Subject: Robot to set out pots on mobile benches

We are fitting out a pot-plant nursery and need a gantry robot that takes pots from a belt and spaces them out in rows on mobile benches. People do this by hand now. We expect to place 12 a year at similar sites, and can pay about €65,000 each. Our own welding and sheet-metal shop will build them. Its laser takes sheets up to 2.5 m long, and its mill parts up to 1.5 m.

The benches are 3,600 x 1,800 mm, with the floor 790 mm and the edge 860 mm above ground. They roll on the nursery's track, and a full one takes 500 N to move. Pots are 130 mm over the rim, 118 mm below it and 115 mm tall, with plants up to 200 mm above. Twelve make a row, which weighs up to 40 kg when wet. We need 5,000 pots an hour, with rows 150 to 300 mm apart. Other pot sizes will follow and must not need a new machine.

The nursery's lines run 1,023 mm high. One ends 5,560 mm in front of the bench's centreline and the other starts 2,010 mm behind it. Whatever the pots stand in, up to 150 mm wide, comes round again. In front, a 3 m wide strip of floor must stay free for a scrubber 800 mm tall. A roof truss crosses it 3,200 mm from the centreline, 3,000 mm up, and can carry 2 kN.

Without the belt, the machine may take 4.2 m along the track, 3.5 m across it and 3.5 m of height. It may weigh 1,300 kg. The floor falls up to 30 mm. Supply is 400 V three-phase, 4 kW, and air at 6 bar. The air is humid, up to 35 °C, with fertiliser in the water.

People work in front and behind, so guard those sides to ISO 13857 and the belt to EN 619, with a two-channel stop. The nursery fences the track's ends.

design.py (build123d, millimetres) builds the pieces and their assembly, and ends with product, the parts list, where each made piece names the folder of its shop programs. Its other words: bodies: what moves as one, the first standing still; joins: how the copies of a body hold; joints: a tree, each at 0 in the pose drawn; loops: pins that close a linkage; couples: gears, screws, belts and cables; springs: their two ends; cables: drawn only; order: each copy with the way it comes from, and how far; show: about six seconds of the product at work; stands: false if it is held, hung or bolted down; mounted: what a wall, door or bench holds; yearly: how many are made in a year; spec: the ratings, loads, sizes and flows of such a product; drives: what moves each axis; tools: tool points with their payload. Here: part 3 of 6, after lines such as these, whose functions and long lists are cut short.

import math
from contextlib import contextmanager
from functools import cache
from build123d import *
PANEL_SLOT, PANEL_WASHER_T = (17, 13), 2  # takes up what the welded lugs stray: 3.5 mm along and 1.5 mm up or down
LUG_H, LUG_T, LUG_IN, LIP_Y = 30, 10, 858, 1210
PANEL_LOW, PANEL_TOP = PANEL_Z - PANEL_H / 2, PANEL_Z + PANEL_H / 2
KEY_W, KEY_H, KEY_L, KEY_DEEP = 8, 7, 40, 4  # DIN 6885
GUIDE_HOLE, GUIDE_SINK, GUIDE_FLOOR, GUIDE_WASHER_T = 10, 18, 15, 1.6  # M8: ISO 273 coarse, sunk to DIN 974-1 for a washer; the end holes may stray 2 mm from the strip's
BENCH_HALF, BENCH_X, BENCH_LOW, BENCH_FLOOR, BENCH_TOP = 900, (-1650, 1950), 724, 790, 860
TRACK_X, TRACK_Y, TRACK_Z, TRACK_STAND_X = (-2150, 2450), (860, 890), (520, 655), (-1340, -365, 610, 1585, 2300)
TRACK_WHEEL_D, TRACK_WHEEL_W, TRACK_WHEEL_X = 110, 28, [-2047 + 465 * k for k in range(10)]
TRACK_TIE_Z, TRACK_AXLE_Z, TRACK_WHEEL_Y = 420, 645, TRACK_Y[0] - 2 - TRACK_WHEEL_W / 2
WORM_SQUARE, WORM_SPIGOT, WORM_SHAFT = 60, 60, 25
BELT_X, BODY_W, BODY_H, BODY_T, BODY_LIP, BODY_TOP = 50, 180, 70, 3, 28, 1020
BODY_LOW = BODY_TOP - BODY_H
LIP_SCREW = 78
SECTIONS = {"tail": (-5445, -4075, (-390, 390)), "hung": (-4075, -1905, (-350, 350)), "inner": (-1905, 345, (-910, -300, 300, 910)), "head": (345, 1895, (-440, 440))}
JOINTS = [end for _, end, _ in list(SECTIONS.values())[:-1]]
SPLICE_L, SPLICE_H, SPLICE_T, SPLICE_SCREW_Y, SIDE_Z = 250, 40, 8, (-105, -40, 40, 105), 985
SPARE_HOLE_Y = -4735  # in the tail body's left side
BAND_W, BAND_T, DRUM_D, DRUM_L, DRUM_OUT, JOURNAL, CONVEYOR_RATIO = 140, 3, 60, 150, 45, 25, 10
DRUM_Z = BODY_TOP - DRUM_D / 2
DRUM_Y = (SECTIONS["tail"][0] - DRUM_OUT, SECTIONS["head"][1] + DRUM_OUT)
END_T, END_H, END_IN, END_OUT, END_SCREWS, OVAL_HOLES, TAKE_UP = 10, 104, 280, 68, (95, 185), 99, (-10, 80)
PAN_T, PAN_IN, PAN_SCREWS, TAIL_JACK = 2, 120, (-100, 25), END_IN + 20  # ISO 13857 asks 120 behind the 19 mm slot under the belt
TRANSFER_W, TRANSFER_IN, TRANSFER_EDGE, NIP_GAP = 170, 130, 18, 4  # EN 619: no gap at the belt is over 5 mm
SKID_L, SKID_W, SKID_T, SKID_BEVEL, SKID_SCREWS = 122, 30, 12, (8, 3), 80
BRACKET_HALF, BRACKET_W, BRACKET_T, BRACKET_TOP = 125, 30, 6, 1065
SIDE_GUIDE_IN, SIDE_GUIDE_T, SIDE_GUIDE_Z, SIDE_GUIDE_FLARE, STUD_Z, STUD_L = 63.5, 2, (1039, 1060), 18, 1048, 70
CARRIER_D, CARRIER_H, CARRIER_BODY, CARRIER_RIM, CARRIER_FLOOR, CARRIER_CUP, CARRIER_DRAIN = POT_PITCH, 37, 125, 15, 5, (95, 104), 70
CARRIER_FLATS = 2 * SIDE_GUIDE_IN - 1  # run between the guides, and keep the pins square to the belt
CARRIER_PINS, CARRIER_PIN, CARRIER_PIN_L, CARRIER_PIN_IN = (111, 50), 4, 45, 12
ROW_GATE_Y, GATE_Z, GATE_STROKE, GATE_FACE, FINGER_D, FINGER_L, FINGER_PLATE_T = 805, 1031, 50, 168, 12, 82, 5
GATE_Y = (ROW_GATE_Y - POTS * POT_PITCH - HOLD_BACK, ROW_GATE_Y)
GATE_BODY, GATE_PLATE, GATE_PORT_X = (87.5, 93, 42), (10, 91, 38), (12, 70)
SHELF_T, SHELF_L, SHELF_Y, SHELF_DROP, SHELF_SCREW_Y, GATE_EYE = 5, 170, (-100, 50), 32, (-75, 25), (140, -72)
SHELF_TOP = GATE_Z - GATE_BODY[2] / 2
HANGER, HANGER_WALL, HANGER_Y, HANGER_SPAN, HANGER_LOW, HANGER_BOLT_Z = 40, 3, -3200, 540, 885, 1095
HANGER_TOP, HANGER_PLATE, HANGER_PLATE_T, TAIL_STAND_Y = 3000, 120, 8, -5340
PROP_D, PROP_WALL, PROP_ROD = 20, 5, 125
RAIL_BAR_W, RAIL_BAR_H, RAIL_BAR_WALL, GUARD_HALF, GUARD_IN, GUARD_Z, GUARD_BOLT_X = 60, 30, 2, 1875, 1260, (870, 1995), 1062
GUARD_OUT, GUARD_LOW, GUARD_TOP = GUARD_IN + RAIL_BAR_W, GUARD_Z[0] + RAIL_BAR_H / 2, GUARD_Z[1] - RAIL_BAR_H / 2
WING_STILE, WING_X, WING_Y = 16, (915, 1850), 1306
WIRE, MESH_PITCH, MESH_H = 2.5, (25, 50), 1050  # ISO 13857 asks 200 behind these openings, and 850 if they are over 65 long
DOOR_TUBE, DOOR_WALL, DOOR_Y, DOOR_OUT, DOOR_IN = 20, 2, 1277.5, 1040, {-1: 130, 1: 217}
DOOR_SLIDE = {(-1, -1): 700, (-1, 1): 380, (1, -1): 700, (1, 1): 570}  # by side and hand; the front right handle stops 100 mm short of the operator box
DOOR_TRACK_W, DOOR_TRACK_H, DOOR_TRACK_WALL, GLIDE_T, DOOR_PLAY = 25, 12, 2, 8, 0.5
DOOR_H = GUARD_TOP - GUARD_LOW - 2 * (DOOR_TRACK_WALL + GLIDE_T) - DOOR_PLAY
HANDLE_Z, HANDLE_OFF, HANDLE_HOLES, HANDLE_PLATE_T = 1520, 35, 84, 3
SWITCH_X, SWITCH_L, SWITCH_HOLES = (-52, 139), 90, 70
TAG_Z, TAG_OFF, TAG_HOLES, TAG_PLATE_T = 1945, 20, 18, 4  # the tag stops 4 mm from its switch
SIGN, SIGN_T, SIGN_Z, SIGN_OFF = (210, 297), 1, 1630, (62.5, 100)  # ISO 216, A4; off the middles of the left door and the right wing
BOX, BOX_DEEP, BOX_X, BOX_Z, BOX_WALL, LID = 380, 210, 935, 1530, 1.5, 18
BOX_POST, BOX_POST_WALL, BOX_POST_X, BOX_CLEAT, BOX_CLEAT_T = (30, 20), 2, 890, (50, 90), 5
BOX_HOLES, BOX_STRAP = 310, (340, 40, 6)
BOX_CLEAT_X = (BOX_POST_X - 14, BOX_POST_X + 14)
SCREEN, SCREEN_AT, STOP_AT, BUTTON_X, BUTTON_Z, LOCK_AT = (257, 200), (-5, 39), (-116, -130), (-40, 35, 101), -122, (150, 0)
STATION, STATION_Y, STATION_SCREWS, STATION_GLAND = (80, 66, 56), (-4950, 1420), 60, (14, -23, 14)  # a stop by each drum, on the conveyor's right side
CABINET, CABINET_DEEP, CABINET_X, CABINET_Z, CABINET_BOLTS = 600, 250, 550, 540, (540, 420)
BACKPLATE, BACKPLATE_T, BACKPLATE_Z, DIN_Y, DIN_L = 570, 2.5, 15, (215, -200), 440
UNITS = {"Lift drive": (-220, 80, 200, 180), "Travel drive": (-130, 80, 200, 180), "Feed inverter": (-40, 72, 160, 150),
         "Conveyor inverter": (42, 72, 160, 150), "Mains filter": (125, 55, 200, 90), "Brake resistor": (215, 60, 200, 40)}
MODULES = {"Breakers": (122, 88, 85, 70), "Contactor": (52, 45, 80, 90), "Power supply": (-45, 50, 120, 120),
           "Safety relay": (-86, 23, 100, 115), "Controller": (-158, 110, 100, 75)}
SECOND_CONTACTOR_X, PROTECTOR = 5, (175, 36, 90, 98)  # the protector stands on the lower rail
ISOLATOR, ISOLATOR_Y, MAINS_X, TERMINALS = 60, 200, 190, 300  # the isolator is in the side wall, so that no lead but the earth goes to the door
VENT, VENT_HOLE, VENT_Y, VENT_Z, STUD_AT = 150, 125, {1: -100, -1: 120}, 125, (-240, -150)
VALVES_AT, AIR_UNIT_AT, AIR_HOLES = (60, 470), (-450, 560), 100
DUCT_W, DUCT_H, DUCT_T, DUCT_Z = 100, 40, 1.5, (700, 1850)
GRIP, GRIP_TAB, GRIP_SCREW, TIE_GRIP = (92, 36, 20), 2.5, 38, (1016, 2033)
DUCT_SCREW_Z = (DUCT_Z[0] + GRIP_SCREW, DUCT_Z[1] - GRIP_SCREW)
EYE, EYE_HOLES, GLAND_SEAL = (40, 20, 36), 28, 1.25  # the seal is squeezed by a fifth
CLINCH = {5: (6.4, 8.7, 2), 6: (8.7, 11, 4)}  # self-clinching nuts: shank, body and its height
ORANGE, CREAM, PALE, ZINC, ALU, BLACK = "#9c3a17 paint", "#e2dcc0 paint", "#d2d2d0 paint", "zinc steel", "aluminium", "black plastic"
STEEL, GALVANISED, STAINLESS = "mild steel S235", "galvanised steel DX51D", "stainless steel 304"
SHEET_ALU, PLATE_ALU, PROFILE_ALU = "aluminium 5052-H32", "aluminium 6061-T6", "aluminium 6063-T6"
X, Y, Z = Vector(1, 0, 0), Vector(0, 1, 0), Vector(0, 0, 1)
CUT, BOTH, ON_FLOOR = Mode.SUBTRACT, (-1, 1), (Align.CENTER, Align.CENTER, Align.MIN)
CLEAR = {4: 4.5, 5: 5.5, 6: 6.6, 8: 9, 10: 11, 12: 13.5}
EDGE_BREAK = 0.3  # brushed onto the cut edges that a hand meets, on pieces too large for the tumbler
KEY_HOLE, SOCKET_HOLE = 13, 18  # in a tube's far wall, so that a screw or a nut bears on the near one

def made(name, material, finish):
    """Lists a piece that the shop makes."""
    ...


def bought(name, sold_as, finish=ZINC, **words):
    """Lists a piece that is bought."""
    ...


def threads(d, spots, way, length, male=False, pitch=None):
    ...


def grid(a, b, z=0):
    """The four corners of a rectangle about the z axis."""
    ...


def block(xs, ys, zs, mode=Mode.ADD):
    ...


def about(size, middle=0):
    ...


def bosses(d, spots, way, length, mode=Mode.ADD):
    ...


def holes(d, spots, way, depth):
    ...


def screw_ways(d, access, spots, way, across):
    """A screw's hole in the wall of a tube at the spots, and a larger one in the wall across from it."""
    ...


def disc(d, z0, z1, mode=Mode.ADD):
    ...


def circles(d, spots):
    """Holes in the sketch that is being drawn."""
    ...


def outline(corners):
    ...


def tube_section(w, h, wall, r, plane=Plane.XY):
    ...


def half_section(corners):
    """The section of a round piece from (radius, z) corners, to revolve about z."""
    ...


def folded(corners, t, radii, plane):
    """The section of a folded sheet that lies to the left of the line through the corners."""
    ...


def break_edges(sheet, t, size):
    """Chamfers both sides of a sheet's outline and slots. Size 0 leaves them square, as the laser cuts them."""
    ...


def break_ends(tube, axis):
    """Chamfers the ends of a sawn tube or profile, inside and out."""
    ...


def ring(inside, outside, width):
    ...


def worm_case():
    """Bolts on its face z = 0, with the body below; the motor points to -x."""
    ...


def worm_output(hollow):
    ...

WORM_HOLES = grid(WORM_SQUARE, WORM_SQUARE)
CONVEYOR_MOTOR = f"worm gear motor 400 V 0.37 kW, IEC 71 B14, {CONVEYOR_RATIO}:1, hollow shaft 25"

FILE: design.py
@bought("Photo eye", "diffuse photoelectric sensor 24 V, M8 plug", "#2f5f9a plastic", material="PBT-GF30", grams=40, threads=threads(4, [(x, 0, 0) for x in about(EYE_HOLES)], Z, 9))
def make_photo_eye():
    """Screws on its face z = 0 and looks along +y; its M8 plug points to -x."""
    long, wide, high = EYE
    with BuildPart() as case:
        with BuildSketch():
            RectangleRounded(long, wide, 3)
        extrude(amount=high)
        holes(4, [(x, 0, 0) for x in about(EYE_HOLES)], Z, 9)
        holes(10, [(0, wide / 2, GATE_Z - SHELF_TOP)], -Y, 1)
        bosses(9, [(-long / 2, 0, high / 2)], -X, 10)
    return case.part


@bought("Bench track", "roller track section for mobile benches, with stands", ALU, material=PROFILE_ALU, grams=48000,
        threads=[thread for s in BOTH for thread in threads(12, [(x, s * TRACK_Y[0], TRACK_AXLE_Z) for x in TRACK_WHEEL_X], Y * s, 20)])
def make_bench_track():
    """The nursery's own, which brings a bench up to the feed wheels and takes the full one on; one section of it"""
    with BuildPart() as track:
        for s in BOTH:
            block(TRACK_X, [s * y for y in TRACK_Y], TRACK_Z)
            block(TRACK_X, about(16, s * TRACK_Y[1]), (TRACK_Z[0] + 28, TRACK_Z[1] - 28), CUT)
            with Locations(*[(x, s * (TRACK_Y[1] - 20), 0) for x in TRACK_STAND_X]):
                Box(40, 40, TRACK_Z[0], align=ON_FLOOR)
                Box(200, 80, 6, align=ON_FLOOR)
        with Locations(*[(x, 0, TRACK_TIE_Z) for x in TRACK_STAND_X]):
            Box(30, 2 * TRACK_Y[0], 30)
        for s in BOTH:
            holes(12, [(x, s * TRACK_Y[0], TRACK_AXLE_Z) for x in TRACK_WHEEL_X], Y * s, 20)
    return track.part


@bought("Track wheel", "bench track wheel 110 mm on its M12 axle stud", "#62c83c plastic", material="PA6", grams=220, threads=threads(12, [(0, 0, 0)], -Z, 16, male=True))
def make_track_wheel():
    with BuildPart() as wheel:
        disc(TRACK_WHEEL_D, 2, 2 + TRACK_WHEEL_W)
        with BuildSketch(Plane.XY.offset(2), Plane.XY.offset(TRACK_WHEEL_W - 6)):
            with PolarLocations(TRACK_WHEEL_D / 4, 6):
                outline([(-10, -5), (10, -14), (10, 14), (-10, 5)])
        extrude(amount=8, mode=CUT)
        disc(20, 0, 2)
        disc(12, -16, 0)
    return wheel.part


@bought("Bench", "mobile bench 3600x1800, aluminium with an ebb-and-flow floor", "#c9cacb paint", material=PROFILE_ALU, grams=60000, inside="#8a877c plastic")
def make_bench():
    tread = TRACK_AXLE_Z + TRACK_WHEEL_D / 2
    with BuildPart() as bench:
        block(BENCH_X, about(2 * BENCH_HALF), (BENCH_LOW, BENCH_TOP))
        block((BENCH_X[0] + 20, BENCH_X[1] - 20), about(2 * BENCH_HALF - 40), (BENCH_FLOOR, BENCH_TOP), CUT)
        block(BENCH_X, about(2 * TRACK_Y[0] - 100), (BENCH_LOW, BENCH_FLOOR - 12), CUT)
        for s in BOTH:
            block(BENCH_X, about(TRACK_WHEEL_W + 3, s * TRACK_WHEEL_Y), (tread - 5, BENCH_LOW))
            block(BENCH_X, about(TRACK_WHEEL_W + 0.4, s * TRACK_WHEEL_Y), (tread - 5, tread), CUT)
    return bench.part


# ================================================================ axis 5, conveyor
def brackets(section):
    start, end, spots = SECTIONS[section]
    return [(start + end) / 2 + y for y in spots]


CARRIED_AT = {"tail": TAIL_STAND_Y, "hung": HANGER_Y, "inner": -LIP_Y, "head": LIP_Y}


def body_nuts(section):
    """Where a body has clinch nuts, on its inside, by the way that they point."""
    start, end, _ = SECTIONS[section]
    wall = BODY_W / 2 - BODY_T
    plates = [(last - s * y, DRUM_Z) for s, last in zip(BOTH, DRUM_Y) for y in END_SCREWS if start < last - s * y < end]
    shelves = [(gate + y, SHELF_TOP - SHELF_DROP) for gate in GATE_Y for y in SHELF_SCREW_Y if start < gate < end]
    stations = [(y, SIDE_Z) for middle in STATION_Y for y in about(STATION_SCREWS, middle) if start < middle < end]
    lips = [Vector(u * LIP_SCREW, y, BODY_LOW + BODY_T) for u in BOTH for y in (*brackets(section), CARRIED_AT[section])]
    found = [(Z, lips), (X, [Vector(-wall, *spot) for spot in plates]), (-X, [Vector(wall, *spot) for spot in plates + shelves + stations])]
    return [(way, spots) for way, spots in found if spots]


def conveyor_body(section, edge):
    """A lipped channel along y, its top at z = 0."""
    start, end, _ = SECTIONS[section]
    w, middle = BODY_W / 2, Vector(0, (start + end) / 2, BODY_TOP)
    with BuildPart() as body:
        extrude(folded([(w - BODY_LIP, -BODY_H), (w, -BODY_H), (w, 0), (-w, 0), (-w, -BODY_H), (BODY_LIP - w, -BODY_H)], BODY_T, BODY_T, Plane.XZ), (end - start) / 2, both=True)
        break_edges(body, BODY_T, edge)
        holes(CLEAR[8], [Vector(-w, joint + y, SIDE_Z) - middle for joint in JOINTS for y in SPLICE_SCREW_Y if start < joint + y < end], X, BODY_W)
        if start < SPARE_HOLE_Y < end:
            holes(CLEAR[10], [Vector(-w, SPARE_HOLE_Y, DRUM_Z) - middle], X, BODY_T)
        for way, spots in body_nuts(section):
            holes(CLINCH[6][0], [spot - middle for spot in spots], -way, BODY_T)
    return body.part


@made("Tail body", STEEL, ZINC)
def make_tail_body(edge=EDGE_BREAK):
    return conveyor_body("tail", edge)


@made("Hung body", GALVANISED, ZINC)
def make_hung_body(edge=EDGE_BREAK):
    return conveyor_body("hung", edge)


@made("Inner body", GALVANISED, ZINC)
def make_inner_body(edge=EDGE_BREAK):
    return conveyor_body("inner", edge)


@made("Head body", GALVANISED, ZINC)
def make_head_body(edge=EDGE_BREAK):
    return conveyor_body("head", edge)


@made("Splice", STEEL, ZINC)
def make_splice():
    with BuildPart() as splice:
        with BuildSketch():
            RectangleRounded(SPLICE_L, SPLICE_H, 4)
            circles(8, [(y, 0) for y in SPLICE_SCREW_Y])
        extrude(amount=SPLICE_T)
    return splice.part


def drum_plate(geared, edge):
    """The drum at the origin and the body toward -x."""
    with BuildPart() as plate:
        with BuildSketch():
            with Locations(((END_OUT - END_IN) / 2, 0)):
                RectangleRounded(END_IN + END_OUT, END_H, 8)
            if geared:
                circles(WORM_SPIGOT + 0.2, [(0, 0)])
                circles(CLEAR[8], WORM_HOLES)
                circles(CLEAR[6], [(-y, 0) for y in END_SCREWS])
            else:
                circles(JOURNAL + 6, [(0, 0)])
                circles(10, [(x, 0) for x in about(OVAL_HOLES)])
                near, far = [y + move for y, move in zip(END_SCREWS, TAKE_UP)]
                with Locations((-(near + far) / 2, 0)):
                    SlotCenterToCenter(far - near, 7.5, mode=CUT)
        extrude(amount=END_T)
        break_edges(plate, END_T, edge)
        for v in BOTH:
            holes(5, [(x, v * END_H / 2, END_T / 2) for x in PAN_SCREWS], Y * -v, 14)
    return plate.part


@made("Drum plate", STEEL, ZINC)
def make_drum_plate(edge=EDGE_BREAK):
    return drum_plate(False, edge)


@made("Motor plate", STEEL, ZINC)
def make_motor_plate(edge=EDGE_BREAK):
    return drum_plate(True, edge)


TRANSFER_Z = DRUM_D / 2 + BAND_T - PAN_T


@made("Drum guard", STEEL, ZINC)
def make_drum_guard():
    """Keeps fingers from where the belt runs onto a drum; the drum at the origin and the body toward -y."""
    side, low = BODY_W / 2 + END_T / 2, -END_H / 2 - PAN_T
    with BuildPart() as guard:
        extrude(folded([(-PAN_IN, low), (END_OUT + PAN_T, low), (END_OUT + PAN_T, TRANSFER_Z)], PAN_T, PAN_T, Plane.YZ), side + 10, both=True)
        holes(CLEAR[5], [(u * side, y, low) for u in BOTH for y in PAN_SCREWS], Z, PAN_T)
    return guard.part


@made("Transfer plate", STEEL, ZINC)
def make_transfer_plate():
    """Closes a drum guard's top, beside the belt and beyond it, flush with it. The nursery's lines, which bring the carriers and take them back, butt against it"""
    with BuildPart() as plate:
        with BuildSketch():
            with Locations((0, -TRANSFER_IN)):
                Rectangle(TRANSFER_W, TRANSFER_IN + END_OUT + PAN_T, align=(Align.CENTER, Align.MIN))
                Rectangle(BAND_W + 2 * NIP_GAP, TRANSFER_IN + TRANSFER_EDGE, align=(Align.CENTER, Align.MIN), mode=CUT)
        extrude(amount=PAN_T)
    return plate.part


def drum_section(reach):
    """Crowned, so that the belt tracks; reach: the two journals' ends."""
    r, half, j = DRUM_D / 2, DRUM_L / 2, JOURNAL / 2
    return [(0, -reach[0]), (j - 1, -reach[0]), (j, 1 - reach[0]), (j, -half), (r - 0.5, -half), (r, -half / 2), (r, half / 2), (r - 0.5, half), (j, half), (j, reach[1] - 1), (j - 1, reach[1]), (0, reach[1])]


DRUM_FACE = BODY_W / 2 + END_T
TAIL_DRUM, HEAD_DRUM, DRUM_KEY = drum_section((DRUM_FACE + 40, DRUM_FACE + 40)), drum_section((DRUM_FACE + 40, DRUM_FACE + 90)), DRUM_FACE + 46


@made("Tail drum", "steel C45", ZINC)
def make_tail_drum():
    with BuildPart() as drum:
        revolve(half_section(TAIL_DRUM), Axis.Z)
    return drum.part


@made("Head drum", "steel C45", ZINC)
def make_head_drum():
    with BuildPart() as drum:
        revolve(half_section(HEAD_DRUM), Axis.Z)
        with BuildSketch(Plane.YZ.offset(JOURNAL / 2 - KEY_DEEP)):
            with Locations((0, DRUM_KEY)):
                SlotOverall(KEY_L, KEY_W, rotation=90)
        extrude(amount=KEY_DEEP, mode=CUT)
    return drum.part


def belt_outline(r):
    """Round both drums at the radius r; the return run rises onto the skids."""
    middle, half, low = sum(DRUM_Y) / 2, (DRUM_Y[1] - DRUM_Y[0]) / 2, BODY_LOW + SKID_T - DRUM_Z + DRUM_D / 2 + BAND_T - r
    first, last = brackets("tail")[0] - SKID_W / 2 - middle, brackets("head")[-1] + SKID_W / 2 - middle
    with BuildSketch() as shape:
        with BuildLine():
            Polyline((-half, -r), (first, low), (last, low), (half, -r))
            ThreePointArc((half, -r), (half + r, 0), (half, r))
            Line((half, r), (-half, r))
            ThreePointArc((-half, r), (-half - r, 0), (-half, -r))
        make_face()
    return shape.sketch


@bought("Conveyor belt", "nitrile-covered conveyor belt 140x3, white, spliced endless in place", "#ece8dc rubber", material="rubber NBR", grams=7500)
def make_conveyor_belt():
    with BuildPart() as belt:
        extrude(belt_outline(DRUM_D / 2 + BAND_T), BAND_W / 2, both=True)
        extrude(belt_outline(DRUM_D / 2), BAND_W / 2, both=True, mode=CUT)
    return belt.part


SKID = [(-SKID_W / 2, 0), (SKID_W / 2, 0), (SKID_W / 2, SKID_T - SKID_BEVEL[1]), (SKID_W / 2 - SKID_BEVEL[0], SKID_T), (SKID_BEVEL[0] - SKID_W / 2, SKID_T), (-SKID_W / 2, SKID_T - SKID_BEVEL[1])]


@made("Belt skid", "acetal (POM)", "white plastic")
def make_belt_skid():
    """Lies on a guide bracket, between the body's lips, and carries the return run 5 mm clear of their nuts; it sags 1.3 mm between two skids"""
    with BuildPart() as skid:
        with BuildSketch(Plane.YZ):
            outline(SKID)
        extrude(amount=SKID_L / 2, both=True)
        holes(5, [(x, 0, 0) for x in about(SKID_SCREWS)], Z, SKID_T)
    return skid.part


@bought("Conveyor motor", CONVEYOR_MOTOR, "#8fa0ae paint", material="aluminium A356", grams=9000, threads=threads(8, WORM_HOLES, -Z, 14))
def make_conveyor_motor():
    return worm_case()


@bought("Conveyor output", CONVEYOR_MOTOR, "steel", material="steel C45", grams=1100)
def make_conveyor_output():
    return worm_output(True)


@made("Guide bracket", STEEL, ZINC)
def make_guide_bracket():
    """The conveyor's body stands in it at z = 0."""
    w, high, t = BRACKET_HALF, BRACKET_TOP - BODY_LOW, BRACKET_T
    with BuildPart() as bracket:
        extrude(folded([(-w, high), (-w, -t), (w, -t), (w, high)], t, 8, Plane.XZ), BRACKET_W / 2, both=True)
        holes(CLEAR[6], [(u * LIP_SCREW, 0, 0) for u in BOTH], -Z, t)
        holes(CLEAR[5], [(x, 0, 0) for x in about(SKID_SCREWS)], -Z, t)
        holes(CLEAR[6], [(-w, 0, STUD_Z - BODY_LOW)], X, 2 * w)
    return bracket.part


def side_guide(section, edge):
    """Its guiding face at x = 0; the top flares out for the pots."""
    start, end, spots = SECTIONS[section]
    low, knee = (z - STUD_Z for z in SIDE_GUIDE_Z)
    with BuildPart() as guide:
        extrude(folded([(SIDE_GUIDE_FLARE, knee + SIDE_GUIDE_FLARE), (0, knee), (0, low)], SIDE_GUIDE_T, SIDE_GUIDE_T, Plane.XZ), (end - start) / 2 - 1, both=True)
        break_edges(guide, SIDE_GUIDE_T, edge)
        holes(6, [(0, y, 0) for y in spots], X, SIDE_GUIDE_T)
    return guide.part


@made("Tail guide", STAINLESS, "stainless steel")
def make_tail_guide(edge=EDGE_BREAK):
    return side_guide("tail", edge)


@made("Hung guide", STAINLESS, "stainless steel")
def make_hung_guide(edge=EDGE_BREAK):
    return side_guide("hung", edge)


@made("Inner guide", STAINLESS, "stainless steel")
def make_inner_guide(edge=EDGE_BREAK):
    return side_guide("inner", edge)


@made("Head guide", STAINLESS, "stainless steel")
def make_head_guide(edge=EDGE_BREAK):
    return side_guide("head", edge)


GUIDE_KNOB_L, GUIDE_KNOB_THREAD = 44, 14


@bought("Guide knob", "knurled knob with a through thread M6, polyamide with a brass bush", BLACK, material="PA6-GF30", threads=threads(6, [(0, 0, 0)], Z, GUIDE_KNOB_THREAD))
def make_guide_knob():
    """Bears on the bracket at z = 0. Turned on its stud, it sets the guide's play, up to 9 mm wider; the nut outside locks it."""
    with BuildPart() as knob:
        disc(16, 0, GUIDE_KNOB_L)
        revolve(half_section([(0, 11), (8, 11), (18, 15), (18, 33), (8, 37), (0, 37)]), Axis.Z)
        holes(6, [(0, 0, 0)], Z, GUIDE_KNOB_THREAD)
        holes(6.4, [(0, 0, GUIDE_KNOB_THREAD)], Z, GUIDE_KNOB_L)
    return knob.part


CARRIER = [(CARRIER_DRAIN / 2, 0), (CARRIER_BODY / 2, 0), (CARRIER_BODY / 2, CARRIER_H - CARRIER_RIM - 4), (CARRIER_D / 2, CARRIER_H - CARRIER_RIM), (CARRIER_D / 2, CARRIER_H - 2),
           (CARRIER_D / 2 - 2, CARRIER_H), (CARRIER_CUP[1] / 2 + 2, CARRIER_H), (CARRIER_CUP[1] / 2, CARRIER_H - 2), (CARRIER_CUP[0] / 2, CARRIER_FLOOR), (CARRIER_DRAIN / 2, CARRIER_FLOOR)]


@made("Carrier", "acetal (POM)", "white plastic")
def make_carrier():
    with BuildPart() as carrier:
        revolve(half_section(CARRIER), Axis.Z)
        block(about(CARRIER_FLATS), about(2 * CARRIER_D), (0, CARRIER_H), Mode.INTERSECT)
        holes(CARRIER_PIN - 0.1, grid(*CARRIER_PINS, CARRIER_H), -Z, CARRIER_PIN_IN)
    return carrier.part


@bought("Carrier pin", "grooved pin ISO 8745 4x45, stainless", "stainless steel", material=STAINLESS)
def make_carrier_pin():
    return make_dowel(CARRIER_PIN, CARRIER_PIN_L)  # without its grooves


@made("Gate shelf", STEEL, ZINC)
def make_gate_shelf():
    """Screws to the conveyor's side at x = 0, in slots that set the row to the tines;"""
    side = BODY_W / 2
    with BuildPart() as shelf:
        extrude(folded([(SHELF_L, 0), (0, 0), (0, -SHELF_DROP - 16)], SHELF_T, SHELF_T, Plane.XZ.offset(-SHELF_Y[0])), SHELF_Y[1] - SHELF_Y[0], dir=Y)
        with BuildSketch(Plane.YZ):
            with Locations(*[(y, -SHELF_DROP) for y in SHELF_SCREW_Y]):
                SlotCenterToCenter(10, CLEAR[6])
        extrude(amount=SHELF_T, mode=CUT)
        holes(5, [(GATE_FACE - side + x, y, 0) for x, y, _ in GATE_SCREWS], -Z, SHELF_T)
        holes(CLEAR[4], [(GATE_EYE[0] - side, y, 0) for y in about(EYE_HOLES, GATE_EYE[1])], -Z, SHELF_T)
    return shelf.part


GATE = f"guided pneumatic cylinder, bore 25, stroke {GATE_STROKE}, plain bearings, with throttles"
GATE_SCREWS, GATE_GUIDE_Y, FINGER_SCREWS = [(x + 39, y, 0) for x, y, _ in grid(44, 34)], about(64), grid(78, 26)
GATE_OUT = GATE_STROKE + 6 + GATE_PLATE[0]


@bought("Gate cylinder", GATE, ALU, material=PROFILE_ALU, grams=850)
def make_gate_cylinder():
    """The rods leave its face x = 0 toward -x."""
    long, wide, high = GATE_BODY
    with BuildPart() as barrel:
        block((0, long), about(wide), (0, high))
        holes(CLEAR[5], GATE_SCREWS, Z, high)
        holes(16.06, [(0, y, high / 2) for y in GATE_GUIDE_Y], X, long)
        holes(12.06, [(0, 0, high / 2)], X, 12)
        holes(25, [(12, 0, high / 2)], X, GATE_STROKE + 12)
        bosses(12, [(x, wide / 2, high / 2) for x in GATE_PORT_X], Y, 14)
    return barrel.part


@bought("Gate rod", GATE, "steel", material="steel C45", grams=650, threads=threads(6, [(-GATE_OUT, y, z) for y, z, _ in FINGER_SCREWS], X, GATE_PLATE[0]))
def make_gate_rod():
    """Piston, guide rods and front plate."""
    thick, wide, high = GATE_PLATE
    with BuildPart() as rod:
        block((-GATE_OUT, thick - GATE_OUT), about(wide), about(high))
        bosses(16, [(-GATE_OUT, y, 0) for y in GATE_GUIDE_Y], X, GATE_OUT + GATE_BODY[0] - GATE_STROKE)
        bosses(12, [(-GATE_OUT, 0, 0)], X, GATE_OUT + 12)
        bosses(24.94, [(12, 0, 0)], X, 12)
        holes(6, [(-GATE_OUT, y, z) for y, z, _ in FINGER_SCREWS], X, thick)
    return rod.part


FINGER = [(0, 0), (FINGER_D / 2, 0), (FINGER_D / 2, FINGER_L - 8), (2, FINGER_L), (0, FINGER_L)]


@made("Gate finger", STAINLESS, "stainless steel")
def make_gate_finger():
    """Holds back a full row, 150 N, against the running belt."""
    with BuildPart() as finger:
        revolve(half_section(FINGER), Axis.Z)
    return finger.part


@made("Finger plate", STAINLESS, "stainless steel")
def make_finger_plate():
    with BuildPart() as plate:
        with BuildSketch():
            Rectangle(GATE_PLATE[1] + 6, GATE_PLATE[2] + 2)
            circles(CLEAR[6], FINGER_SCREWS)
            circles(FINGER_D + 0.4, [(0, 0)])
        extrude(amount=FINGER_PLATE_T)
    return plate.part


def hanger_tube(length, screwed, bolt_z=None):
    with BuildPart() as tube:
        extrude(tube_section(HANGER, HANGER, HANGER_WALL, 2 * HANGER_WALL), length)
        break_ends(tube, Axis.Z)
        if screwed:
            screw_ways(CLEAR[6], KEY_HOLE, [(HANGER / 2, 0, length / 2 + u * LIP_SCREW) for u in BOTH], -X, HANGER)
        if bolt_z:
            holes(CLEAR[12], [(HANGER / 2, 0, bolt_z)], -X, HANGER)
    return tube.part


@made("Hanger post", STEEL, ORANGE)
def make_hanger_post():
    return hanger_tube(HANGER_TOP - HANGER_PLATE_T - HANGER_LOW, False)

@made("Right hanger post", STEEL, ORANGE)
def make_right_hanger_post():
    return hanger_tube(HANGER_TOP - HANGER_PLATE_T - HANGER_LOW, False, HANGER_BOLT_Z - HANGER_LOW)


@made("Hanger bar", STEEL, ORANGE)
def make_hanger_bar():
    return hanger_tube(HANGER_SPAN - HANGER, True)


@made("Stand post", STEEL, ORANGE)
def make_stand_post():
    return hanger_tube(BODY_LOW - HANGER - HANGER_PLATE_T, False)


@made("Stand bar", STEEL, ORANGE)
def make_stand_bar():
    return hanger_tube(BODY_W, True)


@made("Hanger plate", STEEL, ORANGE)
def make_hanger_plate():
    """Bolts a post to the roof truss, or the stand to the floor"""
    with BuildPart() as plate:
        with BuildSketch():
            RectangleRounded(HANGER_PLATE, HANGER_PLATE, 10)
            circles(CLEAR[10], grid(HANGER_PLATE - 34, HANGER_PLATE - 34))
            circles(12, [(0, 0)])
        extrude(amount=HANGER_PLATE_T)
    return plate.part


@made("Conveyor prop", STEEL, ZINC)
def make_conveyor_prop():
    return ring(PROP_D - 2 * PROP_WALL, PROP_D, BODY_LOW - PANEL_TOP)


# ================================================================ guards
WING_SCREW_X = [u * x for u in BOTH for x in WING_X]
DOOR_STOP_X = {s: [u * x for u in BOTH for x in (DOOR_IN[u] - DOOR_TUBE / 2 - 5, DOOR_OUT + DOOR_SLIDE[s, u] + DOOR_TUBE / 2 + 5)] for s in BOTH}


def guard_rail(s, top, edge):
    """Along x; s is -1 for the front and 1 for the rear, and y = 0 is its face toward the legs."""
    h, v = RAIL_BAR_H, 1 if top else -1
    with BuildPart() as rail:
        extrude(tube_section(RAIL_BAR_W, h, RAIL_BAR_WALL, 2 * RAIL_BAR_WALL, Plane((0, s * RAIL_BAR_W / 2, 0), x_dir=Y, z_dir=X)), GUARD_HALF, both=True)
        break_ends(rail, Axis.X)
        screw_ways(CLEAR[10], SOCKET_HOLE, [(u * GUARD_BOLT_X, 0, 0) for u in BOTH], Y * s, RAIL_BAR_W)
        screw_ways(CLEAR[6], KEY_HOLE, [(x, s * (WING_Y - GUARD_IN), -v * h / 2) for x in WING_SCREW_X], Z * v, h)
        if top:
            screw_ways(CLEAR[5], KEY_HOLE, [(x, s * (WING_Y - GUARD_IN), -h / 2) for middle in SWITCH_X for x in about(SWITCH_HOLES, middle)], Z, h)
        else:
            screw_ways(CLEAR[6], SOCKET_HOLE, [(x, s * (DOOR_Y - GUARD_IN), h / 2) for x in DOOR_STOP_X[s]], -Z, h)
        if s < 0:
            screw_ways(CLEAR[6], SOCKET_HOLE, [(x, -RAIL_BAR_W, 0) for x in BOX_CLEAT_X], Y, RAIL_BAR_W)
        if edge:  # the holes for keys and sockets stay open, and are countersunk
            outside = [rail.faces().sort_by(axis)[end] for axis in (Axis.Y, Axis.Z) for end in (0, -1)]
            chamfer([mouth for face in outside for mouth in face.edges().filter_by(GeomType.CIRCLE) if 2 * mouth.radius > CLEAR[10]], edge)
    return rail.part


@made("Front bottom rail", STEEL, ORANGE)
def make_front_bottom_rail(edge=EDGE_BREAK):
    return guard_rail(-1, False, edge)


@made("Front top rail", STEEL, ORANGE)
def make_front_top_rail(edge=EDGE_BREAK):
    return guard_rail(-1, True, edge)


@made("Rear bottom rail", STEEL, ORANGE)
def make_rear_bottom_rail(edge=EDGE_BREAK):
    return guard_rail(1, False, edge)


@made("Rear top rail", STEEL, ORANGE)
def make_rear_top_rail(edge=EDGE_BREAK):
    return guard_rail(1, True, edge)


@made("Door track", STEEL, ORANGE)
def make_door_track():
    with BuildPart() as track:
        block(about(2 * GUARD_HALF - 100), about(DOOR_TRACK_W), (0, DOOR_TRACK_H))
        block(about(2 * GUARD_HALF), about(DOOR_TRACK_W - 2 * DOOR_TRACK_WALL), (DOOR_TRACK_WALL, DOOR_TRACK_H), CUT)
        holes(CLEAR[6], [(x, 0, 0) for x in sorted({*DOOR_STOP_X[-1], *DOOR_STOP_X[1]})], Z, DOOR_TRACK_WALL)
    return track.part


@made("Wing stile", STEEL, ZINC)
def make_wing_stile():
    high = GUARD_TOP - GUARD_LOW
    with BuildPart() as stile:
        block(about(WING_STILE), about(WING_STILE), (0, high))
        holes(6, [(0, 0, 0)], Z, 16)
        holes(6, [(0, 0, high)], -Z, 16)
    return stile.part


def mesh(width):
    """Welded wire mesh between two stiles whose middles are width apart; the wires lie in one plane"""
    cells, (wide, high) = int(width // MESH_PITCH[0]), MESH_PITCH
    wires = [-width / 2, *(wide * (k - cells / 2) for k in range(1, cells)), width / 2]
    levels = [high * (k + 0.5) - MESH_H / 2 for k in range(MESH_H // high)]
    openings = [Wire.make_rect(b - a - WIRE, high - WIRE, Plane(((a + b) / 2, y, 0))) for a, b in zip(wires, wires[1:]) for y in levels]
    with BuildPart() as panel:
        extrude(Face(Wire.make_rect(width + WIRE, MESH_H + WIRE), openings), WIRE, dir=Z, clean=False)
    return panel.part


@bought("Wing mesh", "welded wire mesh 25x50x2.5, cut to size", material=STEEL, grams=2350)
def make_wing_mesh():
    return mesh(WING_X[1] - WING_X[0])


@bought("Left mesh", "welded wire mesh 25x50x2.5, cut for the left door", material=STEEL, grams=2300)
def make_left_mesh():
    return mesh(DOOR_OUT - DOOR_IN[-1])


@bought("Right mesh", "welded wire mesh 25x50x2.5, cut for the right door", material=STEEL, grams=2050)
def make_right_mesh():
    return mesh(DOOR_OUT - DOOR_IN[1])


def door_tube(length, vented):
    with BuildPart() as tube:
        extrude(tube_section(DOOR_TUBE, DOOR_TUBE, DOOR_WALL, DOOR_WALL + 1), length)
        if vented:
            holes(7, [(0, 0, DOOR_TUBE)], X, DOOR_TUBE)
    return tube.part


@made("Door stile", STEEL, ZINC)
def make_door_stile():
    return door_tube(DOOR_H, False)


@made("Left door bar", STEEL, ZINC)
def make_left_door_bar():
    return door_tube(DOOR_OUT - DOOR_IN[-1] - DOOR_TUBE, True)


@made("Right door bar", STEEL, ZINC)
def make_right_door_bar():
    return door_tube(DOOR_OUT - DOOR_IN[1] - DOOR_TUBE, True)


@made("Tag plate", STEEL, ZINC)
def make_tag_plate():
    with BuildPart() as plate:
        with BuildSketch():
            with Locations((8, 0)):
                RectangleRounded(36, 34, 3)
            circles(4, [(0, y) for y in about(TAG_HOLES)])
        extrude(amount=TAG_PLATE_T)
    return plate.part


@bought("Rail cap", "ribbed end cap for tube 60x30x2", "#9c3a17 plastic", material="HDPE")
def make_rail_cap():
    with BuildPart() as cap:
        with BuildSketch():
            RectangleRounded(RAIL_BAR_W, RAIL_BAR_H, 2 * RAIL_BAR_WALL)
        extrude(amount=3)
        with BuildSketch():
            RectangleRounded(RAIL_BAR_W - 2 * RAIL_BAR_WALL + 0.04, RAIL_BAR_H - 2 * RAIL_BAR_WALL + 0.04, RAIL_BAR_WALL)
        extrude(amount=-12)
    return cap.part


@bought("Glide", "levelling glide with an M8 stem, in a ribbed insert for tube 20x20x2", BLACK, material="PA6")
def make_glide():
    """Its pad is screwed out by quarter turns to set the door's play; the track then keeps it from turning."""
    with BuildPart() as glide:
        block(about(DOOR_TUBE), about(DOOR_TUBE), (-GLIDE_T, -3))
        disc(8, -3, -1.5)
        block(about(DOOR_TUBE), about(DOOR_TUBE), (-1.5, 0))
        with BuildSketch():
            RectangleRounded(DOOR_TUBE - 2 * DOOR_WALL + 0.04, DOOR_TUBE - 2 * DOOR_WALL + 0.04, 1)
        extrude(amount=16)
    return glide.part


@made("Handle plate", STEEL, ZINC)
def make_handle_plate():
    with BuildPart() as plate:
        with BuildSketch():
            with Locations((-11, 0)):
                RectangleRounded(54, HANDLE_HOLES + 26, 4)
            circles(CLEAR[5], [(0, y) for y in about(HANDLE_HOLES)])
        extrude(amount=HANDLE_PLATE_T)
    return plate.part


@bought("Handle", "bow handle 100 mm, polyamide", BLACK, material="PA6-GF30", threads=threads(5, [(0, y, 0) for y in about(HANDLE_HOLES)], Z, 10))
def make_handle():
    with BuildPart() as handle:
        with BuildSketch(Plane.YZ):
            RectangleRounded(HANDLE_HOLES + 16, 56, 12)
            RectangleRounded(HANDLE_HOLES - 16, 40, 6, mode=CUT)
            split(bisect_by=Plane.XZ, keep=Keep.BOTTOM)
        extrude(amount=9, both=True)
        holes(5, [(0, y, 0) for y in about(HANDLE_HOLES)], Z, 10)
    return handle.part


@bought("Door switch", "coded magnetic safety switch 24 V, two channels", BLACK, material="PBT-GF30", grams=110, threads=threads(5, [(x, 0, 0) for x in about(SWITCH_HOLES)], -Z, 12))
def make_door_switch():
    with BuildPart() as switch:
        with BuildSketch():
            RectangleRounded(SWITCH_L, 26, 4)
        extrude(amount=-40)
        holes(5, [(x, 0, 0) for x in about(SWITCH_HOLES)], -Z, 12)
    return switch.part


@bought("Door tag", "coded magnet for a safety switch", "#b82020 plastic", material="PBT-GF30", grams=20)
def make_door_tag():
    with BuildPart() as tag:
        block(about(18), about(30), (0, 12))
        holes(CLEAR[4], [(0, y, 0) for y in about(TAG_HOLES)], Z, 12)
    return tag.part


SIGN_HOLES = grid(7 * MESH_PITCH[0], SIGN[1] - 16)


@made("Warning sheet", "PP", "white plastic")
def make_warning_sheet():
    with BuildPart() as sheet:
        with BuildSketch():
            Rectangle(*SIGN)
            circles(3, [(x + u * 2, y) for x, y, _ in SIGN_HOLES for u in BOTH])
        extrude(amount=SIGN_T)
    return sheet.part


@bought("Sheet tie", "binding wire 1 mm", "stainless steel", material=STAINLESS, flexible=True)
def make_sheet_tie():
    with BuildPart() as tie:
        with BuildSketch(Plane.XZ):
            with Locations((0, (SIGN_T - WIRE) / 2)):
                RectangleRounded(WIRE + 2, WIRE + SIGN_T + 2, 1)
                Rectangle(WIRE, WIRE + SIGN_T, mode=CUT)
        extrude(amount=0.6, both=True)
    return tie.part


# ================================================================ controls
BOX_POST_L = GUARD_TOP - GUARD_LOW - 2


@made("Box post", STEEL, ZINC)
def make_box_post():
    with BuildPart() as post:
        extrude(tube_section(*BOX_POST, BOX_POST_WALL, 2 * BOX_POST_WALL), BOX_POST_L)
    return post.part


@made("Box strap", STEEL, ZINC)
def make_box_strap():
    long, wide, thick = BOX_STRAP
    with BuildPart() as strap:
        block(about(long), about(wide), (-thick, 0))
        holes(6, [(x, 0, 0) for x in about(BOX_HOLES)], -Z, thick)
    return strap.part


@made("Box cleat", STEEL, ZINC)
def make_box_cleat():
    """Its screws, on y = 0, go through a guard rail."""
    with BuildPart() as cleat:
        with BuildSketch():
            with Locations((0, BOX_CLEAT[1] / 2 - 20)):
                RectangleRounded(*BOX_CLEAT, 5)
            circles(CLEAR[6], [(x - BOX_POST_X, 0) for x in BOX_CLEAT_X])
        extrude(amount=BOX_CLEAT_T)
    return cleat.part


def enclosure(side, deep):
    """Its back at z = 0; the door closes it."""
    block(about(side), about(side), (0, deep - LID))
    block(about(side - 2 * BOX_WALL), about(side - 2 * BOX_WALL), (BOX_WALL, deep - LID - BOX_WALL), CUT)
    block(about(side - 24), about(side - 24), (BOX_WALL, deep), CUT)


def enclosure_door(side):
    """Its face at z = 0."""
    block(about(side - 4), about(side - 4), (-LID, 0))
    block(about(side - 4 - 2 * BOX_WALL), about(side - 4 - 2 * BOX_WALL), (-LID, -BOX_WALL), CUT)
    bosses(8, [(1 - side / 2, v * (side / 2 - 70) - 20, -LID / 2) for v in BOTH], Y, 40)


OPERATOR_BOX, CONTROL_CABINET = "steel enclosure 380x380x210, IP66, with door and lock", "steel enclosure 600x600x250, IP66, with door, lock, earth studs and sealed fixing holes"
SCREEN_SCREWS = [(SCREEN_AT[0] + x, SCREEN_AT[1] + y, 0) for x, y, _ in grid(SCREEN[0] - 12, SCREEN[1] - 12)]
BUTTONS = [STOP_AT, *((x, BUTTON_Z) for x in BUTTON_X)]
BOX_ENTRY = [(x, BOX / 2, 60) for x in (20, 45)]


@bought("Operator box", OPERATOR_BOX, "#d6d2be paint", material="steel DC01", grams=5400)
def make_operator_box():
    with BuildPart() as case:
        enclosure(BOX, BOX_DEEP)
        holes(CLEAR[6], grid(BOX_HOLES, BOX_HOLES), Z, BOX_WALL)
        holes(16.3, BOX_ENTRY, -Y, BOX_WALL)
    return case.part


@bought("Operator door", OPERATOR_BOX, "#d6d2be paint", material="steel DC01", grams=1500)
def make_operator_door():
    with BuildPart() as door:
        enclosure_door(BOX)
        block(about(SCREEN[0] - 24, SCREEN_AT[0]), about(SCREEN[1] - 24, SCREEN_AT[1]), (-BOX_WALL, 0), CUT)
        holes(CLEAR[4], SCREEN_SCREWS, -Z, BOX_WALL)
        holes(22.4, BUTTONS, -Z, BOX_WALL)
    return door.part


def lock():
    with BuildPart() as plate:
        with BuildSketch():
            RectangleRounded(26, 42, 4)
        extrude(amount=5)
        disc(14, 2, 5, CUT)
        block(about(3), about(10), (2, 5))
    return plate.part


@bought("Operator lock", OPERATOR_BOX, BLACK, material="PA6-GF30")
def make_operator_lock():
    return lock()


@bought("Screen", "touch panel 10.4 inch, 24 V 15 W", "#3c3f48 plastic", material="PC-ABS", grams=1400, threads=threads(4, grid(SCREEN[0] - 12, SCREEN[1] - 12), Z, 7))
def make_screen():
    with BuildPart() as screen:
        with BuildSketch():
            RectangleRounded(*SCREEN, 5)
        extrude(amount=9)
        block(about(211), about(158), (8, 9), CUT)
        block(about(SCREEN[0] - 25), about(SCREEN[1] - 25), (-45, 0))
        holes(4, grid(SCREEN[0] - 12, SCREEN[1] - 12), Z, 7)
    return screen.part


def button(head, high, seat=0):
    """For a 22.4 mm hole to IEC 60947-5-1; the contacts are behind the door."""
    with BuildPart() as piece:
        disc(29, seat, seat + 9)
        disc(head, seat + high - 10, seat + high)
        fillet(piece.edges().sort_by(Axis.Z)[-1], 3)
        disc(20, seat, seat + high - 1)
        disc(22, -14, seat)
        block(about(14), about(14), (-45, -14))
    return piece.part


BUTTON_THREAD = threads(22, [(0, 0, 0)], -Z, 14, male=True, pitch=1)


@bought("Stop button", "emergency stop button 22 mm, two break contacts, 24 V", "#d02010 plastic", material="PA6", grams=70, threads=BUTTON_THREAD)
def make_stop_button():
    return button(40, 34, 1)


@bought("Stop collar", "yellow collar 70 mm for an emergency stop", "#f0c030 plastic", material="PA6")
def make_stop_collar():
    return ring(22.4, 70, 1)


STOP_STATION = "emergency stop station 24 V, two break contacts, IP66, with two cable glands"


@bought("Stop station", STOP_STATION, "#f0c030 plastic", material="PC-ABS V0", grams=170)
def make_stop_station():
    """Screws on its face z = 0"""
    (long, wide, high), (out, y, z) = STATION, STATION_GLAND
    with BuildPart() as case:
        with BuildSketch():
            RectangleRounded(long, wide, 5)
        extrude(amount=high)
        bosses(16, [(-long / 2 - out, y, z)], X, long + 2 * out)
        holes(CLEAR[6], [(x, 0, 0) for x in about(STATION_SCREWS)], Z, high)
        holes(11, [(x, 0, 6) for x in about(STATION_SCREWS)], Z, high)
    return case.part


@bought("Station button", STOP_STATION, "#d02010 plastic", material="PA6", grams=30)
def make_station_button():
    with BuildPart() as head:
        revolve(half_section([(0, 0), (14.5, 0), (14.5, 9), (10, 9), (10, 24), (20, 24), (20, 34), (0, 34)]).moved(Pos(0, 0, STATION[2])), Axis.Z)
        fillet(head.edges().sort_by(Axis.Z)[-1], 3)
    return head.part


@bought("Reset button", "push button 22 mm, 24 V, blue", "#2858b0 plastic", material="PA6", grams=40, threads=BUTTON_THREAD)
def make_reset_button():
    return button(23, 13)


@bought("Start button", "push button 22 mm, 24 V, green", "#58d088 plastic", material="PA6", grams=40, threads=BUTTON_THREAD)
def make_start_button():
    return button(23, 13)


@bought("Halt button", "push button 22 mm, 24 V, red", "#7a2820 plastic", material="PA6", grams=40, threads=BUTTON_THREAD)
def make_halt_button():
    return button(23, 13)


@bought("Button nut", "ring nut M22x1 for a push button", BLACK, material="PA6-GF30", threads=threads(22, [(0, 0, 0)], Z, 6, pitch=1))
def make_button_nut():
    return ring(22, 29, 6)


def gland(d, flats, cap, high, bore):
    """Its thread points to -z."""
    with BuildPart() as piece:
        with BuildSketch():
            RegularPolygon(flats / 2, 6, major_radius=False)
        extrude(amount=3.5)
        revolve(half_section([(0, -8), (d / 2, -8), (d / 2, 3.5), (0.95 * d / 2, 3.5), (0.95 * d / 2, 5.5), (cap / 2, 5.5), (cap / 2, high - 6), (0.95 * d / 2, high), (0, high)]), Axis.Z)
        disc(bore, -8, high, CUT)
    return piece.part


def gland_nut(d):
    with BuildPart() as nut:
        with BuildSketch():
            RegularPolygon(d / 2 + 2, 6, major_radius=False)
            circles(d, [(0, 0)])
        extrude(amount=5)
    return nut.part


@bought("Gland M16", "GLAND M16", BLACK)
def make_gland_m16():
    return gland(16, 19, 21.2, 25, 10.2)


@bought("Gland M20", "cable gland M20x1.5 with strain relief, IP68", BLACK, material="PA6", threads=threads(20, [(0, 0, 0)], -Z, 8, male=True, pitch=1.5))
def make_gland_m20():
    return gland(20, 24, 26, 29, 13.2)


@bought("Gland seal M16", "flat gland seal M16, EPDM", "black rubber", material="rubber EPDM")
def make_gland_seal_m16():
    return ring(16, 19, GLAND_SEAL)


@bought("Gland seal M20", "flat gland seal M20, EPDM", "black rubber", material="rubber EPDM")
def make_gland_seal_m20():
    return ring(20, 24, GLAND_SEAL)


@bought("Gland nut M16", "lock nut M16x1.5, polyamide", BLACK, material="PA6", threads=threads(16, [(0, 0, 0)], Z, 5, pitch=1.5))
def make_gland_nut_m16():
    return gland_nut(16)


@bought("Gland nut M20", "lock nut M20x1.5, polyamide", BLACK, material="PA6", threads=threads(20, [(0, 0, 0)], Z, 5, pitch=1.5))
def make_gland_nut_m20():
    return gland_nut(20)


POWER_ENTRY = {"lift": -235, "lift encoder": -205, "travel": -145, "travel encoder": -115, "front feed": -55, "rear feed": -25, "conveyor": 42}
SIGNAL_ENTRY, POWER_Z, SIGNAL_Z, SERVO_ENTRY = [24 * (k - 6) for k in range(13)], 150, 110, (POWER_ENTRY["lift"], POWER_ENTRY["travel"])
CABINET_ENTRY = {16: [(x, -CABINET / 2, POWER_Z) for x in POWER_ENTRY.values() if x not in SERVO_ENTRY] + [(x, -CABINET / 2, SIGNAL_Z) for x in SIGNAL_ENTRY],
                 20: [(x, -CABINET / 2, POWER_Z) for x in (*SERVO_ENTRY, MAINS_X)]}
ISOLATOR_AT = Vector(CABINET / 2, ISOLATOR_Y, POWER_Z)


@bought("Cabinet", CONTROL_CABINET, "#d6d2be paint", material="steel DC01", grams=12500)
def make_cabinet():
    with BuildPart() as case:
        enclosure(CABINET, CABINET_DEEP)
        bosses(20, grid(*CABINET_BOLTS), Z, BACKPLATE_Z)
        holes(CLEAR[8], grid(*CABINET_BOLTS), Z, BACKPLATE_Z)
        for d, spots in CABINET_ENTRY.items():
            holes(d + 0.3, spots, Y, BOX_WALL)
        for u, y in VENT_Y.items():
            block(about(2 * BOX_WALL, u * CABINET / 2), about(VENT_HOLE, y), about(VENT_HOLE, VENT_Z), CUT)
        holes(22.4, [ISOLATOR_AT], -X, BOX_WALL)
        bosses(6, [(-CABINET / 2, STUD_AT[1], POWER_Z)], X, 14)
    return case.part


@bought("Cabinet door", CONTROL_CABINET, "#d6d2be paint", material="steel DC01", grams=4700)
def make_cabinet_door():
    with BuildPart() as door:
        enclosure_door(CABINET)
        bosses(6, [STUD_AT], -Z, 16)
    return door.part


def vent(deep):
    """Louvre and filter mat; it snaps into a square hole whose edge lies at z = 0."""
    with BuildPart() as case:
        with BuildSketch():
            RectangleRounded(VENT, VENT, 4)
        extrude(amount=6)
        with BuildSketch(Plane.XY.offset(2)):
            with GridLocations(1, 14, 1, 9):
                Rectangle(VENT_HOLE, 8)
        extrude(amount=4, mode=CUT)
        block(about(VENT_HOLE - 0.4), about(VENT_HOLE - 0.4), (-deep, 0))
        block(about(VENT_HOLE - 4.4), about(VENT_HOLE - 4.4), (-deep, -12), CUT)
        block(about(VENT_HOLE + 1), about(20), (-BOX_WALL - 2, -BOX_WALL))
    return case.part


@bought("Filter fan", "filter fan 24 V 5 W, 60 m3/h, IP54", "#d6d2be plastic", material="PC-ABS V0", grams=550)
def make_filter_fan():
    """Keeps the 230 W that the cabinet's units lose to 12 degrees over the air outside."""
    return vent(65)


@bought("Outlet filter", "outlet filter for a 125 mm hole, IP54", "#d6d2be plastic", material="PC-ABS V0", grams=160)
def make_outlet_filter():
    return vent(20)


@bought("Cabinet lock", CONTROL_CABINET, BLACK, material="PA6-GF30")
def make_cabinet_lock():
    return lock()


def unit_screws(name):
    x, _, high, _ = UNITS[name]
    return [(x, v * (high / 2 + 10), 0) for v in BOTH]


DIN_SCREW_X = (-DIN_L / 2 + 10, 0, DIN_L / 2 - 10)
BACKPLATE_NUTS = [spot for name in UNITS for spot in unit_screws(name)] + [(x, y, 0) for x in DIN_SCREW_X for y in DIN_Y]


@made("Backplate", GALVANISED, ZINC)
def make_backplate():
    with BuildPart() as plate:
        with BuildSketch():
            RectangleRounded(BACKPLATE, BACKPLATE, 5)
            circles(CLEAR[8], grid(*CABINET_BOLTS))
            circles(CLINCH[5][0], BACKPLATE_NUTS)
        extrude(amount=BACKPLATE_T)
    return plate.part


@bought("DIN rail", "top-hat rail EN 60715, 35x7.5", material="steel DC01")
def make_din_rail():
    with BuildPart() as rail:
        block(about(DIN_L), about(35), (6.5, 7.5))
        block(about(DIN_L), about(27), (0, 7.5))
        block(about(DIN_L), about(25), (1, 7.5), CUT)
        holes(CLEAR[5], [(x, 0, 0) for x in DIN_SCREW_X], Z, 1)
    return rail.part


def unit(name):
    """A drive, filter or resistor: heat sink, case, and screw tabs below and on top."""
    _, wide, high, deep = UNITS[name]
    with BuildPart() as case:
        block(about(wide), about(high + 40), (0, 3))
        block(about(wide), about(high), (0, deep))
        with BuildSketch(Plane.XZ):
            with Locations((0, deep / 6 + 3)):
                with GridLocations(8, 1, wide // 8 - 1, 1):
                    Rectangle(4, deep / 3 - 6)
        extrude(amount=high / 2, both=True, mode=CUT)
        block(about(wide - 24), (high / 2 - 50, high / 2 - 20), (deep - 1, deep), CUT)
        holes(CLEAR[5], [(0, y, 0) for _, y, _ in unit_screws(name)], Z, 3)
    return case.part


def module(wide, high, deep, poles):
    """Its foot hooks over a 35 mm rail to EN 60715."""
    with BuildPart() as case:
        block(about(wide), about(high), (4, deep - 16))
        block(about(wide), about(45), (4, deep))
        block(about(wide), about(33.8), (0, 7.5), CUT)
        block(about(wide), about(35.1), (6.5, 7.5), CUT)
        holes(4, [(wide * ((k + 0.5) / poles - 0.5), v * (high / 2 - 7), deep - 16) for k in range(poles) for v in BOTH], -Z, 6)
    return case.part


@bought("Lift drive", "servo drive 400 V 1.5 kW, 14 A peak, with safe torque off, fieldbus and brake output", "#30343a plastic", material="PC-ABS V0", grams=2400)
def make_lift_drive():
    return unit("Lift drive")


@bought("Travel drive", "servo drive 400 V 1 kW, 10 A peak, with safe torque off, fieldbus and brake output", "#30343a plastic", material="PC-ABS V0", grams=2300)
def make_travel_drive():
    return unit("Travel drive")


@bought("Feed inverter", "frequency inverter 400 V 0.75 kW with safe torque off, fieldbus and brake relay", "#4a5058 plastic", material="PC-ABS V0", grams=1300)
def make_feed_inverter():
    return unit("Feed inverter")


@bought("Conveyor inverter", "frequency inverter 400 V 0.37 kW with safe torque off and fieldbus", "#4a5058 plastic", material="PC-ABS V0", grams=1200)
def make_conveyor_inverter():
    return unit("Conveyor inverter")


@bought("Mains filter", "three-phase mains filter 400 V 16 A", material="steel DC01", grams=1000)
def make_mains_filter():
    return unit("Mains filter")


@bought("Brake resistor", "brake resistor 100 ohm 200 W with thermal switch", ALU, material=PROFILE_ALU, grams=700)
def make_brake_resistor():
    return unit("Brake resistor")


@bought("Isolator", "main switch 400 V 25 A, three poles, for a 22 mm hole", "#d02010 plastic", material="PA6 V0", grams=200, threads=threads(22, [(0, 0, 0)], Z, 10, male=True, pitch=1))
def make_isolator():
    """Bears on the inside of the wall at z = 0."""
    with BuildPart() as switch:
        block(about(ISOLATOR), about(ISOLATOR), (-ISOLATOR, 0))
        disc(22, 0, 10)
        block(about(7), about(18), (10, 32))
    return switch.part


@bought("Isolator seal", "flat seal 22x40 for a panel switch, EPDM", "black rubber", material="rubber EPDM")
def make_isolator_seal():
    return ring(22, 40, GLAND_SEAL)


@bought("Breakers", "circuit breakers 400 V, 3x C16 and 2x C6", "#e4e4e0 plastic", material="PA6 V0", grams=600)
def make_breakers():
    return module(*MODULES["Breakers"][1:], 5)


@bought("Contactor", "contactor 400 V 18 A, 24 V coil, with mirror contact", "#50555c plastic", material="PA6 V0", grams=480)
def make_contactor():
    return module(*MODULES["Contactor"][1:], 4)


@bought("Power supply", "power supply 400 V to 24 V 10 A", ALU, material=SHEET_ALU, grams=900)
def make_power_supply():
    return module(*MODULES["Power supply"][1:], 4)


@bought("Protector", "electronic circuit protector 24 V, four channels of 1 to 4 A", "#a8acb0 plastic", material="PA6 V0", grams=160)
def make_protector():
    return module(*PROTECTOR[1:], 5)


@bought("Safety relay", "two-channel safety relay 24 V with monitored reset, feedback loop, and instant and delayed outputs", "#f0c030 plastic", material="PA6 V0", grams=210)
def make_safety_relay():
    return module(*MODULES["Safety relay"][1:], 3)


@bought("Controller", "PLC 24 V, 24 inputs, 16 outputs, counter and fieldbus", "#50555c plastic", material="PC-ABS V0", grams=550)
def make_controller():
    return module(*MODULES["Controller"][1:], 12)


@bought("Terminals", "terminal strip, 24 terminals of three tiers, with earth terminals", "#a8acb0 plastic", material="PA6 V0", grams=450)
def make_terminals():
    return module(TERMINALS, 56, 60, 24)


def air_block():
    block(about(AIR_HOLES + 20), about(70), (0, 4))
    holes(CLEAR[6], [(x, 0, 0) for x in about(AIR_HOLES)], Z, 4)


@bought("Valve block", "valve terminal 24 V, three 5/2 valves", "#7c848c paint", material=PLATE_ALU, grams=900)
def make_valve_block():
    with BuildPart() as valves:
        air_block()
        block(about(76), about(110), (0, 35))
        for x in (-24, 0, 24):
            block(about(20, x), about(100), (35, 70))
    return valves.part


@bought("Air unit", "filter regulator G1/4, 6 bar, with gauge, pressure switch and monitored two-channel safety dump valve 24 V with soft start", "#7c848c paint", material=PLATE_ALU, grams=750)
def make_air_unit():
    with BuildPart() as regulator:
        air_block()
        block(about(70), about(56), (0, 60))
        bosses(44, [(0, -28, 34)], -Y, 90)
        bosses(34, [(0, 28, 34)], Y, 50)
        disc(42, 60, 78)
    return regulator.part


@made("Cable duct", GALVANISED, ZINC)
def make_cable_duct(edge=EDGE_BREAK):
    w = DUCT_W / 2
    with BuildPart() as duct:
        extrude(folded([(-w, DUCT_H), (-w, 0), (w, 0), (w, DUCT_H)], DUCT_T, DUCT_T, Plane.XY), DUCT_Z[1] - DUCT_Z[0], dir=Z)
        break_edges(duct, DUCT_T, edge)
        holes(CLEAR[4], [(0, 0, z - DUCT_Z[0]) for z in DUCT_SCREW_Z], Y, DUCT_T)
    return duct.part


@bought("Cable clamp", "strain relief clamp for two rows of cables", BLACK, material="PA6-GF30", grams=45)
def make_cable_clamp():
    """Screws on its face y = 0; its rubber jaws aren't drawn"""
    wide, high, long = GRIP
    with BuildPart() as clamp:
        block(about(wide), (0, high), (0, long))
        block(about(wide - 8), (4, high - 3), (0, long), CUT)
        block(about(30), (0, GRIP_TAB), (long, GRIP_SCREW + 10))
        holes(CLEAR[4], [(0, 0, GRIP_SCREW)], Y, GRIP_TAB)
    return clamp.part


# ================================================================ standard fasteners
# Nuts have a nylon insert; screws in tapped holes of the bridge, masts, fork and drives are set with thread locker.
CAP, HEX, BUTTON, SET, NUT, DOWEL_PIN = "ISO4762", "ISO4017", "ISO7380", "ISO4026", "ISO7040", "ISO2338"
SCREW_NAMES = {CAP: "Cap screw", HEX: "Hex bolt", BUTTON: "Button screw", SET: "Set screw"}
CAP_HEAD, KEY_SIZE = {4: 7, 5: 8.5, 6: 10, 8: 13, 10: 16, 12: 18}, {4: 3, 5: 4, 6: 5, 8: 6, 10: 8, 12: 10}
FLATS, HEX_HIGH, NUT_HIGH = {5: 8, 6: 10, 8: 13, 10: 16, 12: 18}, {5: 3.5, 8: 5.3, 10: 6.4, 12: 7.5}, {6: 5.2, 8: 6.8, 10: 8.4, 12: 10.8}


@cache
def make_screw(kind, d, length):
    with BuildPart() as screw:
        disc(d, -length, 0)
        top = {CAP: d, HEX: HEX_HIGH.get(d), BUTTON: 0.55 * d, SET: 0}[kind]
        if kind == CAP:
            disc(CAP_HEAD[d], 0, top)
        if kind == BUTTON:
            revolve(half_section([(0, 0), (0.875 * d, 0), (0.875 * d, 0.08 * d), (0.79 * d, 0.22 * d), (0.35 * d, top), (0, top)]), Axis.Z)
        with BuildSketch(Plane.XY.offset(top)):
            RegularPolygon({CAP: KEY_SIZE[d], HEX: FLATS.get(d)}.get(kind, d / 2) / 2, 6, major_radius=False)
        extrude(amount=-top if kind == HEX else -0.4 * d, mode=Mode.ADD if kind == HEX else CUT)
    return screw.part


@cache
def make_nut(d):
    with BuildPart() as nut:
        with BuildSketch():
            RegularPolygon(FLATS[d] / 2, 6, major_radius=False)
        extrude(amount=NUT_HIGH[d])
        revolve(half_section([(0, NUT_HIGH[d]), (0.47 * FLATS[d], NUT_HIGH[d]), (0.4 * FLATS[d], NUT_HIGH[d] + 0.3 * d), (0, NUT_HIGH[d] + 0.3 * d)]), Axis.Z)
        disc(d, 0, 2 * d, CUT)
    return nut.part


@cache
def make_dowel(d, length):
    with BuildPart() as dowel:
        disc(d, 0, length)
        chamfer(dowel.edges().filter_by(GeomType.CIRCLE), d / 10)
    return dowel.part


@bought("Washer M6", "ISO7089 M6")
def make_washer_m6():
    return ring(6.4, 12, 1.6)


@bought("Washer M8", "ISO7089 M8")
def make_washer_m8():
    return ring(8.4, 16, GUIDE_WASHER_T)


@bought("Washer M10", "ISO7089 M10")
def make_washer_m10():
    return ring(10.5, 20, PANEL_WASHER_T)


@bought("Sealing washer", "NYLON M6")
def make_sealing_washer():
    return ring(6.4, 12, 1.6)
